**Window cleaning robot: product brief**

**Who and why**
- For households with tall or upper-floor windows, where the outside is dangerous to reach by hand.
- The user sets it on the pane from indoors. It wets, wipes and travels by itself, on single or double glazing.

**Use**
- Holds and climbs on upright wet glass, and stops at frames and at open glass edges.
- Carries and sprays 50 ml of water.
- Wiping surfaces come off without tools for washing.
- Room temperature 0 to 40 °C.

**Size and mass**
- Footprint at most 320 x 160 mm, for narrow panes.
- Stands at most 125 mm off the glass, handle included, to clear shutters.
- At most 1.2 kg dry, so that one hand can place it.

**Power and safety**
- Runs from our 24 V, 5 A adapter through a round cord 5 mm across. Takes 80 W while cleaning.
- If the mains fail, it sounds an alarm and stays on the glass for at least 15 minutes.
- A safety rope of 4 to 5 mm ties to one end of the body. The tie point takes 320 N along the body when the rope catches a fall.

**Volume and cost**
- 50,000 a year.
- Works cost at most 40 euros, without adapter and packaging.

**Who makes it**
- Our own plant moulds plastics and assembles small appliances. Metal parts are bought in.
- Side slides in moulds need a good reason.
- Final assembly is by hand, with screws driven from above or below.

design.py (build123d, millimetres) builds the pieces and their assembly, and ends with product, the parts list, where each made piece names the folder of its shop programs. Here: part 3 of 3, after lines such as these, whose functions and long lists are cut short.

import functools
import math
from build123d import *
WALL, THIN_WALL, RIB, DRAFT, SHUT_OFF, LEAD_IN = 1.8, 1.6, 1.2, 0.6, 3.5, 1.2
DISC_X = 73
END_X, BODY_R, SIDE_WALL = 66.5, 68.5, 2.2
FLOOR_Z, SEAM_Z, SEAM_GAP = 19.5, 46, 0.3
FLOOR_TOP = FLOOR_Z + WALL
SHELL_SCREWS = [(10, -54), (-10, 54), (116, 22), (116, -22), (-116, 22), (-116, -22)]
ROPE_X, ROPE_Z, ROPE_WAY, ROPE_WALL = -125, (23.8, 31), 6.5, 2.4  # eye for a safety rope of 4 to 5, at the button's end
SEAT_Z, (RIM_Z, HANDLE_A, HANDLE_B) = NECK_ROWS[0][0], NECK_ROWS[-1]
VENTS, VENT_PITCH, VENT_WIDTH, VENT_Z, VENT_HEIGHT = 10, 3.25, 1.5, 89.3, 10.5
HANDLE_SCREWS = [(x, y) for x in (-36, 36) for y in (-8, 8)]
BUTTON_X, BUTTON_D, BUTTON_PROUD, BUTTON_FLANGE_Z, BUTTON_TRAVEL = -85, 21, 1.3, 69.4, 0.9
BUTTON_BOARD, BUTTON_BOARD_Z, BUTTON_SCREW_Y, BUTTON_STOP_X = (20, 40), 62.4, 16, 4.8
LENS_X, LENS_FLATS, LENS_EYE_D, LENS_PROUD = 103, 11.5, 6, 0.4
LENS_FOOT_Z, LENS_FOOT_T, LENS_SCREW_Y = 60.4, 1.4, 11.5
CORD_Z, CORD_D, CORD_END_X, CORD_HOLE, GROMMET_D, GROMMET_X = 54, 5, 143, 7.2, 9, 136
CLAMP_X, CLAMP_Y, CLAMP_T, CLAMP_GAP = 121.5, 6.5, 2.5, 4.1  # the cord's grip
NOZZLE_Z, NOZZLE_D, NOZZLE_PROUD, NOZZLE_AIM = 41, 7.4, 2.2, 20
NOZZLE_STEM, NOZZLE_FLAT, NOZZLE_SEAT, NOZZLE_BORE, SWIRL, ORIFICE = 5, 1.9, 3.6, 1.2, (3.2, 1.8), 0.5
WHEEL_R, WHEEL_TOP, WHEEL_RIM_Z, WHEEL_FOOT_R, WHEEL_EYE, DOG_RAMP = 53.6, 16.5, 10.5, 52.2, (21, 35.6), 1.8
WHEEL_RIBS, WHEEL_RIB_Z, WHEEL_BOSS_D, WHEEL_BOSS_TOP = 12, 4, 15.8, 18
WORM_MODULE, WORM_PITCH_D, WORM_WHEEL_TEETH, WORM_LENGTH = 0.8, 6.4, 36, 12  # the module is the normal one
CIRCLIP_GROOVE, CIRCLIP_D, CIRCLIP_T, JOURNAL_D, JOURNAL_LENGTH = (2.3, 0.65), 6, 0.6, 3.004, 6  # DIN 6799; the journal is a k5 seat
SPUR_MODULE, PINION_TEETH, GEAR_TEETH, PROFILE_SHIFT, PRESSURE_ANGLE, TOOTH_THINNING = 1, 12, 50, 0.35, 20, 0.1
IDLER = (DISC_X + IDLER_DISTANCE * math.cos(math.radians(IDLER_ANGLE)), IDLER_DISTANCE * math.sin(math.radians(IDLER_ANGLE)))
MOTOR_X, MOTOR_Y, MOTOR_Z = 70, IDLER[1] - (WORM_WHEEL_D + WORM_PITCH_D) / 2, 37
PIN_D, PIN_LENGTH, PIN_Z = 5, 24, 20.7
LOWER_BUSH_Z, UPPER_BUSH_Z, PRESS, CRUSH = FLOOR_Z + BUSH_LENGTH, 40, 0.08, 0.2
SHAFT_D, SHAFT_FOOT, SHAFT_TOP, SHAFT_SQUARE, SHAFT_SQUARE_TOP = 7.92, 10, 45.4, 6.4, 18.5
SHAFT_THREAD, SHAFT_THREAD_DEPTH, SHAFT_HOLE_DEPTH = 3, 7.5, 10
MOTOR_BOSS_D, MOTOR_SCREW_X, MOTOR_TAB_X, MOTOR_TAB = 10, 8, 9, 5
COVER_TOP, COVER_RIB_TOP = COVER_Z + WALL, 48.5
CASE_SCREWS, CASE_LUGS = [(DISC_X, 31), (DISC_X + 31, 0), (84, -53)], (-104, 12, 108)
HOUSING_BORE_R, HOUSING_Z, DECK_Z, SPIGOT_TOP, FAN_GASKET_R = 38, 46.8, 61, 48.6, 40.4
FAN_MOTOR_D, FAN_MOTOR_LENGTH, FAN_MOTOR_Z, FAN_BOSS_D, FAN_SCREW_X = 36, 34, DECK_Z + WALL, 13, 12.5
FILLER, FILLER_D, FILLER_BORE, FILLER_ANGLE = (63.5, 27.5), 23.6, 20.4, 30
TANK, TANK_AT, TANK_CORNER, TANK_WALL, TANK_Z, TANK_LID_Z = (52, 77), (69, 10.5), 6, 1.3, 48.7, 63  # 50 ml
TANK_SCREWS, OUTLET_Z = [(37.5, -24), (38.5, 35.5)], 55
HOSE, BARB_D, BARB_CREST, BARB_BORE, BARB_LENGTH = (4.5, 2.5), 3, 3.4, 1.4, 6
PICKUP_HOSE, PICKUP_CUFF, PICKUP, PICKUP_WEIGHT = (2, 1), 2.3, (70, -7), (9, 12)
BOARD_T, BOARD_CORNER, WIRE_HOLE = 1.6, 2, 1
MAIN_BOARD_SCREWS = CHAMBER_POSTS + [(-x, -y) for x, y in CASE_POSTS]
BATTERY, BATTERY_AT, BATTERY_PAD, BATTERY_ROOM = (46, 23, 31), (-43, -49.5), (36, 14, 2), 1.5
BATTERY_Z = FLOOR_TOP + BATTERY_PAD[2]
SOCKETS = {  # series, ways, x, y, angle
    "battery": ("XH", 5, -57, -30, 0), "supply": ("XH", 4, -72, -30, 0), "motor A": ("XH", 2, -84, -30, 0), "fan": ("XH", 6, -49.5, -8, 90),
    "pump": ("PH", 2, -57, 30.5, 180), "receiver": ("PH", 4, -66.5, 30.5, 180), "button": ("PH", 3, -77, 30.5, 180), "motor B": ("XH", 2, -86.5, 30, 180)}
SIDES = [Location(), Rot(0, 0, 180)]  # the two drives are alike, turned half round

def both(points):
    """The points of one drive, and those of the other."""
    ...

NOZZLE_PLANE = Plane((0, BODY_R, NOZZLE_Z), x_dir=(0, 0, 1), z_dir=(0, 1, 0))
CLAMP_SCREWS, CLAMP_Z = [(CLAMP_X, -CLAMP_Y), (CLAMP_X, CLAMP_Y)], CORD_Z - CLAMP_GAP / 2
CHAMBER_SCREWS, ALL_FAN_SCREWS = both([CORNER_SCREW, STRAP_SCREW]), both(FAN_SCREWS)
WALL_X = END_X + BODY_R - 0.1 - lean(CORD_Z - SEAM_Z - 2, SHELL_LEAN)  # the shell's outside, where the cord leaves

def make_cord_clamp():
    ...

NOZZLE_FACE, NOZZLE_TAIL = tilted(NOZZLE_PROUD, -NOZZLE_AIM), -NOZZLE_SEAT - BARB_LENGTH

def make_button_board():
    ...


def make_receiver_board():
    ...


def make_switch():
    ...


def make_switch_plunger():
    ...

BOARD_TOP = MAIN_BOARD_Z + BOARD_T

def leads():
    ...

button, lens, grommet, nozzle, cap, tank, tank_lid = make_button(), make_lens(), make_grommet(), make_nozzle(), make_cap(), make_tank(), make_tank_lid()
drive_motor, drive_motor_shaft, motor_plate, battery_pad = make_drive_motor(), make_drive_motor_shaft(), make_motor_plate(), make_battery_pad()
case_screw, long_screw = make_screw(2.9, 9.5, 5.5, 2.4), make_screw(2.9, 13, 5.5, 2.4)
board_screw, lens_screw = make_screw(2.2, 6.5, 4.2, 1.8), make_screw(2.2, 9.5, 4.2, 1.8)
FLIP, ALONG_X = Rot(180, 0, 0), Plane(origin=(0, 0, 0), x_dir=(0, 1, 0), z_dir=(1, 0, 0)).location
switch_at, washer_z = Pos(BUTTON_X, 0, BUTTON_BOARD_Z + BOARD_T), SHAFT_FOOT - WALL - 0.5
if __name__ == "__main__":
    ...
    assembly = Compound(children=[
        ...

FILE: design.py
        *[Pos(*BATTERY_AT, z) * battery_pad for z in (FLOOR_TOP, BATTERY_Z + BATTERY[2])],  # Battery pad
        *[Pos(*BATTERY_AT, BATTERY_Z + 12) * side * Pos(0, -BATTERY[1] / 2) * Rot(90, 0, 0) * battery_pad for side in SIDES],  # Battery pad
        Pos(BUTTON_X, 0) * button,  # Button-1
        Pos(BUTTON_X, 0, BUTTON_BOARD_Z) * make_button_board(),  # Button board-1
        switch_at * make_switch(),  # Switch-1
        switch_at * make_switch_plunger(),  # Switch plunger-1
        Pos(LENS_X, 0) * lens,  # Lens-1
        Pos(LENS_X, 0, LENS_FOOT_Z - BOARD_T) * make_receiver_board(),  # Receiver board-1
        Pos(WALL_X, 0, CORD_Z) * Rot(0, 90, 0) * grommet,  # Cord grommet-1
        Pos(CLAMP_X, 0, CLAMP_Z) * FLIP * make_cord_clamp(),  # Cord clamp-1
        *[Pos(*at, COVER_TOP) * case_screw for at in both(CASE_SCREWS) + CHAMBER_SCREWS],  # Case screw
        *[Pos(*at, TANK_LID_Z + TANK_WALL) * case_screw for at in TANK_SCREWS],  # Case screw
        *[Pos(*at, SEAM_Z - WALL) * FLIP * case_screw for at in SHELL_SCREWS],  # Case screw
        *[Pos(*at, CLAMP_Z - CLAMP_T) * FLIP * case_screw for at in CLAMP_SCREWS],  # Case screw
        *[Pos(*at, HOUSING_Z + WALL) * long_screw for at in ALL_FAN_SCREWS],  # Long screw
        *[Pos(*at, SEAT_Z - WALL) * FLIP * long_screw for at in HANDLE_SCREWS],  # Long screw
        *[Pos(*at, BOARD_TOP) * board_screw for at in MAIN_BOARD_SCREWS],  # Board screw
        *[Pos(BUTTON_X, y, BUTTON_BOARD_Z) * FLIP * board_screw for y in (-BUTTON_SCREW_Y, BUTTON_SCREW_Y)],  # Board screw
        *[Pos(LENS_X, y, LENS_FOOT_Z - BOARD_T) * FLIP * lens_screw for y in (-LENS_SCREW_Y, LENS_SCREW_Y)],  # Lens screw
    ])

    GLOSS, MATT = "#0c0c0d plastic", "#1b1b1d plastic"
    DRIVE_MOTOR = "brushed DC motor 395, 24 V, 11500 rpm, 18 W, 0.11 N m at stall, shaft 2.3 x 14, with suppression capacitors"
    FAN_MOTOR = "brushless DC motor 3634, 24 V (12 to 26), 50 W, speed held at up to 19000 rpm, plain stainless shaft 5, ball bearings, Hall sensors and built-in driver"
    SWITCH = "tactile switch KSC7 6.2 x 6.2 x 4.3 with soft actuator for preload and overtravel, surface mount, 3.5 N"
    CONNECTORS = {"Supply": "supply", "Battery": "battery", "Fan": "fan", "Motor": "motor A", "Pump": "pump", "Button": "button", "Receiver": "receiver"}
    MATED = [(name, k) for name in CONNECTORS for k in ((1, 2) if name == "Motor" else (1,))]
    DRIVES = [("A", 1, 1), ("B", 2, -1)]  # letter, copy, side
    ABOVE, BELOW = [0, 0, 1], [0, 0, -1]

    def made(name, material, finish, **more):
        return {name: {"folder": name.lower().replace(" ", "_"), "material": material, "finish": finish, **more}}

    def bought(name, what, material, finish, grams, **more):
        return {name: {"bought": what, "material": material, "finish": finish, "grams": grams, **more}}

    def threads(d, pitch, z0, z1, xs=(0,), male=False):
        return [{"male": male, "d": d, "pitch": pitch, "from": [x, 0, z0], "to": [x, 0, z1]} for x in xs]

    def copies(name, first, last):
        return [f"{name}-{k}" for k in range(first, last + 1)]

    def put(names, way=None, travel=None):
        return {"put": [names] if isinstance(names, str) else names, **({"from": way, "travel": travel} if way else {})}

    def drive_steps(letter, k, s):
        ahead = [s, 0, 0]
        return [
            {"group": f"spindle {letter}", "steps": [put(f"Output shaft-{k}"), put(f"Output gear-{k}", ABOVE, 25)]},
            put(f"@spindle {letter}", ABOVE, 45),
            {"group": f"motor {letter}", "steps": [
                put([f"Drive motor-{k}", f"Drive motor shaft-{k}"]), put(f"Motor plate-{k}", ahead, 30), put(copies("Motor screw", 2 * k - 1, 2 * k), ahead, 30),
                put(f"Worm-{k}", ahead, 25), put([f"Worm bearing inner ring-{k}", f"Worm bearing outer ring-{k}"], ahead, 10), put(f"Circlip-{k}", [0, -s, 0], 8),
                put(f"Compound gear-{k}", [0, s, 0], 8)]},
            put(f"@motor {letter}", ABOVE, 35),  # worm and wheel come down in mesh; both meshes are greased before the cover goes on
            {"group": f"gear cover {letter}", "steps": [put(f"Gear cover-{k}"), put(f"Bush-{k + 2}", BELOW, 15)]},
            put(f"@gear cover {letter}", ABOVE, 25), put(copies("Case screw", 3 * k - 2, 3 * k), ABOVE, 30)]

    def pad_steps(letter, k):
        return [
            put(f"Wheel seal-{k}", BELOW, 15),
            {"group": f"wheel {letter}", "steps": [put(f"Wheel hub-{k}"), put(f"Wheel-{k}", BELOW, 15)]}, put(f"@wheel {letter}", BELOW, 15),  # the hub is moulded in
            {"group": f"screw {letter}", "steps": [put(f"Wheel screw-{k}"), put(f"Wheel washer-{k}", ABOVE, 10)]}, put(f"@screw {letter}", BELOW, 15),  # sold as one, with its washer captive
            {"group": f"pad {letter}", "steps": [put(f"Cleaning ring-{k}"), *[{"put": [f"{name}-{k}"], "in_place": "opened"} for name in ("Cloth", "Hem elastic")]]},  # sewn together first, and stretched over the rim
            put(f"@pad {letter}", BELOW, 20)]

    product = {
        "name": "Twin-disc window cleaning robot with water spray",
        "yearly": 50000,
        "pieces": {
            **made("Tray", "ABS", "#141415 plastic"),
            **made("Top shell", "ABS", GLOSS),
            **made("Handle neck", "ABS", GLOSS),
            **made("Handle lid", "ABS", GLOSS),
            **made("Exhaust foam", "foam", "dark grey foam"),
            **made("Chamber cover", "ABS", MATT),
            **made("Chamber gasket", "foam", "grey foam"),
            **made("Gear cover", "ABS", MATT),
            **made("Cloth", "fabric", "#6fb4c4 fabric"),
            **made("Cleaning ring", "PP", "#252527 plastic"),
            **made("Wheel", "ABS", MATT),
            **made("Wheel hub", "sintered stainless steel", "stainless steel"),
            **made("Wheel seal", "felt", "dark grey felt"),
            **made("Output shaft", "stainless steel 303", "stainless steel", threads=threads(SHAFT_THREAD, 0.5, SHAFT_FOOT, SHAFT_FOOT + SHAFT_THREAD_DEPTH)),
            **made("Output gear", "PA6-GF30", "#e8e2cf plastic"),
            **made("Compound gear", "acetal (POM)", "white plastic"),
            **made("Worm", "brass C360", "brass"),
            **made("Motor plate", "galvanised steel DX51D", "zinc steel"),
            **made("Motor pad", "foam", "grey foam"),
            **made("Fan housing", "PC-ABS", MATT),
            **made("Fan gasket", "foam", "grey foam"),
            **made("Duct gasket", "foam", "grey foam"),
            **made("Impeller", "PBT-GF30", "#8a8d90 plastic"),
            **made("Impeller hub", "brass C360", "brass"),
            **made("Impeller shroud", "PBT-GF30", "#8a8d90 plastic"),
            **made("Tank", "ABS", "clear"),
            **made("Tank lid", "ABS", "clear"),
            **made("Filler gasket", "foam", "grey foam"),
            **made("Filler cap", "silicone", "#0fb9c6 rubber"),
            **made("Pump sleeve", "silicone", "white rubber"),
            **made("Nozzle", "ABS", "#a4a4a6 plastic"),
            **made("Button", "ABS", "#c4c4c8 paint"),
            **made("Lens", "PC", "#c3c3cc plastic"),
            **made("Cord grommet", "TPE", "#101011 plastic"),
            **made("Cord clamp", "PA6", "white plastic"),
            **made("Battery pad", "foam", "dark grey foam"),
            **made("Main board", "FR4", "green"),
            **made("Button board", "FR4", "green"),
            **made("Receiver board", "FR4", "green"),
            **bought("Drive motor", DRIVE_MOTOR, "steel", "zinc steel", 92, threads=threads(2.5, 0.45, 0, -3, (-MOTOR_SCREW_X, MOTOR_SCREW_X))),
            **bought("Drive motor shaft", DRIVE_MOTOR, "steel", "steel", 2),
            **bought("Fan motor", FAN_MOTOR, "aluminium", "aluminium", 102, threads=threads(3, 0.5, 0, 5, (-FAN_SCREW_X, FAN_SCREW_X))),
            **bought("Fan motor shaft", FAN_MOTOR, "stainless steel 420", "stainless steel", 7.1),
            **bought("Bush", "flanged sintered bush 8 x 12 x 8, flange 16 x 2", "sintered bronze SINT-A50, oil-soaked", "bronze, brass-coloured", 4.48),
            **bought("Hem elastic", "round braided elastic cord 2.2, sewn into a loop", "rubber", "#3f86bd fabric", 1.2),
            **bought("Pump", "miniature diaphragm water pump 12 V 1.5 W, 60 ml/min at 1.3 bar, with check valves", "PP", "white plastic", 15),
            **bought("Swirl insert", "mist nozzle insert 3.2 x 1.8 with swirl chamber, orifice 0.5, cone of 60 degrees, 60 ml/min at 1 bar", "acetal (POM)", "#a4a4a6 plastic", 0.02),
            **bought("Tank outlet", "straight reducing hose connector with collar, barbs 3 and 1.5", "ABS", "white plastic", 0.14),
            **bought("Drip valve", "inline check valve 8 x 8, barbs 3, opens at 0.2 bar", "PP", "white plastic", 0.45),
            **{f"{name} hose": {"bought": "silicone hose {} x {}".format(*size), "material": "silicone", "finish": "clear", "grams": grams, "tube": size[0]}
               for name, size, grams in (("Pickup", PICKUP_HOSE, 0.18), ("Suction", HOSE, 0.6), ("Valve", HOSE, 0.15), ("Spray", HOSE, 0.4), ("Pressure", HOSE, 0.55))},
            **bought("Pickup weight", "pickup weight with strainer 9 x 12, barb 1.5", "stainless steel 304", "stainless steel", 5.8),
            **bought("Pressure sensor", "gauge pressure sensor XGZP6859D, -5 to 0 kPa, I2C, 3.3 V", "PPS", "black plastic", 0.4),
            **bought("Battery", "lithium polymer battery pack 4S 14.8 V 0.6 Ah, 15 C, with protection and balancing board and thermistor", "lithium polymer", "#1560d0 plastic", 62),
            **bought("Switch", SWITCH, "pa6", "black plastic", 0.15),
            **bought("Switch plunger", SWITCH, "silicone", "grey plastic", 0.02),
            **{f"{name} {part}": {"bought": "JST {} {} way {}".format(*SOCKETS[use][:2], what), "material": "PA6", "finish": "white plastic", "grams": round(0.12 * SOCKETS[use][1], 2)}
               for name, use in CONNECTORS.items() for part, what in (("socket", "upright board header"), ("plug", "keyed crimp plug"))},
            **{f"Worm bearing {ring} ring": {"bought": "BEARING 623"} for ring in ("inner", "outer")},
            "Circlip": {"bought": f"DIN6799 {CIRCLIP_GROOVE[0]}"},
            "Gear pin": {"bought": f"ISO2338 {PIN_D}x{PIN_LENGTH}"},
            "Case screw": {"bought": "TAPPING 2.9x9.5"},
            "Long screw": {"bought": "TAPPING 2.9x13"},
            "Board screw": {"bought": "TAPPING 2.2x6.5"},
            "Lens screw": {"bought": "TAPPING 2.2x9.5"},
            "Motor screw": {"bought": "ISO7045 M2.5x4"},
            "Fan motor screw": {"bought": "ISO7045 M3x6"},
            "Wheel screw": {"bought": "ISO7045 M3x8"},
            "Wheel washer": {"bought": "ISO7089 M3"},
        },
        "bodies": {
            "frame": ["Tray-1"],
            **{f"disc {letter}": [f"{name}-{k}" for name in ("Output shaft", "Output gear", "Wheel", "Wheel hub", "Wheel washer", "Wheel screw", "Cleaning ring", "Cloth", "Hem elastic")] for letter, k, _ in DRIVES},
            **{f"idler {letter}": [f"Compound gear-{k}"] for letter, k, _ in DRIVES},
            **{f"rotor {letter}": [f"{name}-{k}" for name in ("Drive motor shaft", "Worm", "Worm bearing inner ring", "Circlip")] for letter, k, _ in DRIVES},
            "fan": ["Fan motor shaft-1", "Impeller hub-1", "Impeller-1", "Impeller shroud-1"],
            "button": ["Button-1"],
            "plunger": ["Switch plunger-1"],
        },
        "joins": [
            *[join for _, k, _ in DRIVES for join in (
                [f"Bush-{k}", "Tray-1", "press"], [f"Bush-{k + 2}", f"Gear cover-{k}", "press"], [f"Gear pin-{k}", "Tray-1", "press"],
                [f"Output gear-{k}", f"Output shaft-{k}", "press"], [f"Worm-{k}", f"Drive motor shaft-{k}", "press"],
                [f"Wheel screw-{k}", f"Output shaft-{k}", "glue"], *[[screw, f"Drive motor-{k}", "glue"] for screw in copies("Motor screw", 2 * k - 1, 2 * k)],  # thread lock
                [f"Worm bearing inner ring-{k}", f"Worm-{k}", "press"], [f"Circlip-{k}", f"Worm-{k}", "snap"], [f"Motor pad-{k}", "Chamber cover-1", "glue"],
                [f"Wheel-{k}", f"Wheel hub-{k}", "overmould"], [f"Wheel seal-{k}", "Tray-1", "glue"], [f"Cleaning ring-{k}", f"Wheel-{k}", "snap"],
                [f"Hem elastic-{k}", f"Cloth-{k}", "sew"], [f"Cloth-{k}", f"Cleaning ring-{k}", "press"])],  # the cloth is stretched tight over the ring's rim, and comes off for washing
            *[[screw, "Fan motor-1", "glue"] for screw in copies("Fan motor screw", 1, 2)],  # thread lock
            ["Impeller hub-1", "Fan motor shaft-1", "glue"],  # retaining compound
            ["Swirl insert-1", "Nozzle-1", "press"],
            ["Chamber gasket-1", "Chamber cover-1", "glue"], ["Fan gasket-1", "Fan housing-1", "glue"], ["Duct gasket-1", "Top shell-1", "glue"], ["Filler gasket-1", "Tank lid-1", "glue"],
            ["Impeller shroud-1", "Impeller-1", "weld"], ["Impeller-1", "Impeller hub-1", "overmould"],
            ["Tank lid-1", "Tank-1", "weld"], ["Filler cap-1", "Tank lid-1", "press"], ["Pump sleeve-1", "Pump-1", "press"],
            ["Nozzle-1", "Tray-1", "glue"], ["Tank outlet-1", "Tank-1", "glue"],  # solvent cement
            *[[f"{name} hose-1", f"{end}-1", "press"] for name, *ends in (
                ("Pickup", "Pickup weight", "Tank outlet"), ("Suction", "Tank outlet", "Pump"), ("Valve", "Pump", "Drip valve"), ("Spray", "Drip valve", "Nozzle"),
                ("Pressure", "Chamber cover", "Pressure sensor")) for end in ends],
            ["Pressure sensor-1", "Main board-1", "solder"],
            ["Battery pad-1", "Tray-1", "glue"], *[[pad, "Battery-1", "glue"] for pad in copies("Battery pad", 1, 4)],
            ["Exhaust foam-1", "Handle lid-1", "press"], ["Cord grommet-1", "Top shell-1", "snap"], ["Switch-1", "Button board-1", "solder"],
            *[join for name, k in MATED for join in ([f"{name} socket-{k}", "Main board-1", "solder"], [f"{name} plug-{k}", f"{name} socket-{k}", "press"])],  # the plugs hold by their friction locks
        ],

        "joints": [
            *[joint for letter, _, s in DRIVES for joint in (
                {"name": f"disc {letter}", "type": "hinge", "on": "frame", "moves": f"disc {letter}", "at": [s * DISC_X, 0, LOWER_BUSH_Z], "axis": ABOVE},
                {"name": f"idler {letter}", "type": "hinge", "on": "frame", "moves": f"idler {letter}", "at": [s * IDLER[0], s * IDLER[1], MOTOR_Z], "axis": ABOVE},
                {"name": f"rotor {letter}", "type": "hinge", "on": "frame", "moves": f"rotor {letter}", "at": [s * MOTOR_X, s * MOTOR_Y, MOTOR_Z], "axis": [s, 0, 0]})],
            {"name": "fan", "type": "hinge", "on": "frame", "moves": "fan", "at": [0, 0, FAN_MOTOR_Z], "axis": ABOVE},
            {"name": "button", "type": "slide", "on": "frame", "moves": "button", "at": [BUTTON_X, 0, BUTTON_FLANGE_Z], "axis": BELOW, "range": [0, BUTTON_TRAVEL],
             "holds_by": ["Switch plunger-1", "Button-1"]},
            {"name": "plunger", "type": "slide", "on": "frame", "moves": "plunger", "at": [BUTTON_X, 0, BUTTON_FLANGE_Z], "axis": BELOW, "range": [0, BUTTON_TRAVEL]},
        ],
        "stops": [{"joint": "button", "at": 0, "between": ["Button-1", "Top shell-1"]}, {"joint": "button", "at": BUTTON_TRAVEL, "between": ["Button-1", "Button board-1"]}],
        "followers": [{"joint": "plunger", "between": ["Switch plunger-1", "Button-1"], "toward": -1}],
        "couples": [couple for letter, k, _ in DRIVES for couple in (
            {"follows": f"idler {letter}", "drive": f"disc {letter}", "ratio": -GEAR_TEETH / PINION_TEETH, "between": [f"Compound gear-{k}", f"Output gear-{k}"]},
            {"follows": f"rotor {letter}", "drive": f"idler {letter}", "ratio": -WORM_WHEEL_TEETH, "between": [f"Worm-{k}", f"Compound gear-{k}"]})],
        # Discs: 0.017 N m (0.93 A, 9700 rpm) x 150 x 0.55 efficiency, 65 rpm; the bridges limit the current to 1.5 A, 0.028 N m. Walking on wet glass takes 1.1 N m.
        # Fan: 69 m/s at the blades' tips gives 2500 Pa behind the return vanes. It takes 22 W on the glass, where it moves 3 l/s with its eye's leak, and 50 W only wide open.
        "drives": [
            *[{"joint": f"disc {letter}", "by": [f"Drive motor-{k}", f"Drive motor shaft-{k}"], "rated": 1.4, "peak": 2.3, "speed": 390} for letter, k, _ in DRIVES],
            {"joint": "fan", "by": ["Fan motor-1", "Fan motor shaft-1"], "rated": 0.02, "peak": 0.04, "speed": 114000}],
        "tools": [{"on": "Tank-1", "at": [*TANK_AT, OUTLET_Z], "payload_kg": 0.05}],  # the water
        # Rails
        #   24 V, 5 A: outside adapter, DC lead with two cores a pole, supply plug, 6.3 A fuse, and a MOSFET to the bus that is on above 20 V. Walking takes 3.3 A, both discs against a frame 4.5 A.
        #   14.8 V, 4.2 A: battery (9 A), battery plug with two ways a pole, 6.3 A fuse, switch and diode to the bus when the mains fail. The discs then stop, and 8 Wh hold the fan
        #     on the glass for 21 minutes. A switching charger gives 0.3 A up to 16.7 V, and ends the charge.
        #   3.3 V, 1 A: step-down converter on the main board, for controller, gyro, pressure sensor, receiver and beeper.
        # Loads and inputs
        #   Drive motors A and B: a DRV8870 bridge with a shunt each, two-core motor leads. They have no brake or encoder: the worms and the shorted motors hold, the gyro measures the swing, and its accelerometer shows which way is down.
        #   Fan: bus to its built-in driver, with speed and tacho, six-core lead with two cores a pole. Its speed line and the battery's switch are pulled on, so a reset of the controller
        #     leaves it running. Pump: bus, low-side MOSFET at half duty, two-core lead.
        #   Button and its lamp: three-core lead; it stops discs and pump, and a long press the fan. Infrared receiver and lamp: four-core lead.
        #   Beeper: magnetic, on a low-side MOSFET with a freewheel diode; it sounds over the fan when the mains fail.
        "cables": leads(),
        "order": [
            put("Tray-1"), put(["Bush-1", "Bush-2", "Gear pin-1", "Gear pin-2"], ABOVE, 35),
            {"group": "nozzle", "steps": [put("Nozzle-1"), put("Swirl insert-1", [round(v, 3) for v in (NOZZLE_PLANE.location * NOZZLE_FACE.location).z_axis.direction], 5)]}, put("@nozzle", [0, 1, 0], 15),
            *[step for drive in DRIVES for step in drive_steps(*drive)],
            {"group": "pump", "steps": [put("Pump-1"), put("Pump sleeve-1", [1, 0, 0], 30), put("Valve hose-1", [-1, 0, 0], 10), put("Drip valve-1", [-1, 0, 0], 10)]}, put("@pump", ABOVE, 30),
            {"put": ["Spray hose-1"], "in_place": "threaded"},  # bent by hand and pushed onto both barbs
            {"group": "cover", "steps": [put("Chamber cover-1"), put(["Chamber gasket-1", "Motor pad-1", "Motor pad-2"], BELOW, 15)]},
            put("@cover", ABOVE, 25), put(copies("Case screw", 7, 10), ABOVE, 30),
            {"group": "fan", "steps": [
                put("Fan housing-1"), put(["Fan motor-1", "Fan motor shaft-1"], ABOVE, 30), put(copies("Fan motor screw", 1, 2), BELOW, 25),
                {"group": "impeller", "steps": [put("Impeller hub-1"), put("Impeller-1", BELOW, 10), put("Impeller shroud-1", BELOW, 10)]}, put("@impeller", BELOW, 20), put("Fan gasket-1", BELOW, 10)]},  # the hub is moulded in
            put("@fan", ABOVE, 30), put(copies("Long screw", 1, 4), ABOVE, 30),
            {"group": "tank", "steps": [
                put("Tank-1"), put("Tank outlet-1", [-1, 0, 0], 15), {"put": ["Pickup hose-1"], "path": [[8, 0, 0], [0, 0, 20]]},
                {"put": ["Pickup weight-1"], "path": [[0, -6.5, 0], [0, 0, 20]]}, put("Tank lid-1", ABOVE, 10), put("Filler gasket-1", ABOVE, 25)]},
            put("@tank", ABOVE, 40), put(copies("Case screw", 11, 12), ABOVE, 30), put("Suction hose-1", [-1, 0, 0], 8),
            {"group": "main board", "steps": [put("Main board-1"), put(["Pressure sensor-1", *[f"{name} socket-{k}" for name, k in MATED]], ABOVE, 10)]},
            put("@main board", ABOVE, 25), put(copies("Board screw", 1, 4), ABOVE, 25), put("Pressure hose-1", ABOVE, 20),
            {"group": "battery", "steps": [put("Battery-1"), *[put(pad, way, 5) for pad, way in zip(copies("Battery pad", 1, 4), (BELOW, ABOVE, [0, -1, 0], [0, 1, 0]))]]}, put("@battery", ABOVE, 40),
            put([f"{name} plug-{k}" for name, k in MATED], ABOVE, 15),  # supply, button and receiver are plugged in as the shell comes down
            {"group": "shell", "steps": [
                put("Top shell-1"), put("Handle neck-1", ABOVE, 10),
                {"group": "lid", "steps": [put("Handle lid-1"), put("Exhaust foam-1", BELOW, 25)]}, put("@lid", ABOVE, 25), put(copies("Long screw", 5, 8), BELOW, 40),
                put(["Button-1", "Lens-1", "Duct gasket-1"], BELOW, 35),
                {"group": "button board", "steps": [put("Button board-1"), put(["Switch-1", "Switch plunger-1"], ABOVE, 10)]}, put("@button board", BELOW, 30),
                put("Receiver board-1", BELOW, 25), put(copies("Board screw", 5, 6) + copies("Lens screw", 1, 2), BELOW, 30), put("Cord grommet-1", [1, 0, 0], 15),
                put("Cord clamp-1", BELOW, 20), put(copies("Case screw", 19, 20), BELOW, 25),
                put("Filler cap-1", ABOVE, 20)]},  # its tail is pulled from inside; the plug is pushed home once the shell is on
            put("@shell", ABOVE, 60), put(copies("Case screw", 13, 18), BELOW, 40),
            *[step for letter, k, _ in DRIVES for step in pad_steps(letter, k)],
        ],
        "show": [
            {"move": {"button": BUTTON_TRAVEL}, "seconds": 0.3},
            {"move": {"button": 0, "fan": -1080}, "light": True, "seconds": 0.7},
            {"move": {"disc A": 30, "disc B": 200, "fan": -3240}, "seconds": 1.3, "steady": True},  # it climbs toward +Y: the fast pad's drag lifts the body about the slow one
            {"move": {"disc A": -170, "disc B": 170, "fan": -5400}, "seconds": 1.3, "steady": True},
            {"move": {"disc A": -140, "disc B": 370, "fan": -7560}, "seconds": 1.3, "steady": True},
            {"move": {"disc A": -340, "disc B": 340, "fan": -9720}, "seconds": 1.3, "steady": True},
        ],
        "spec": {
            "size": [290, 145, None], "grams": 930, "volts": 24, "watts": 80, "celsius": [0, 40],
            "loads": [{"on": "Tray-1", "newtons": 320, "way": [-1, 0, 0], "at": [ROPE_X, 0, sum(ROPE_Z) / 2]}],  # a jerk of 30 g as the rope catches a fall; the rope is not part of the robot
            "flows": [
                {"of": "air", "bar": 0.025, "in": [DISC_X + sum(WHEEL_EYE) / 2, 0, WHEEL_RIB_Z], "out": [VENT_PITCH / 2, -26, VENT_Z], "bore": 1},
                {"of": "water", "bar": 1, "in": [*FILLER, TANK_LID_Z], "out": [0, BODY_R + 1, NOZZLE_Z], "bore": ORIFICE}],
        },
    }
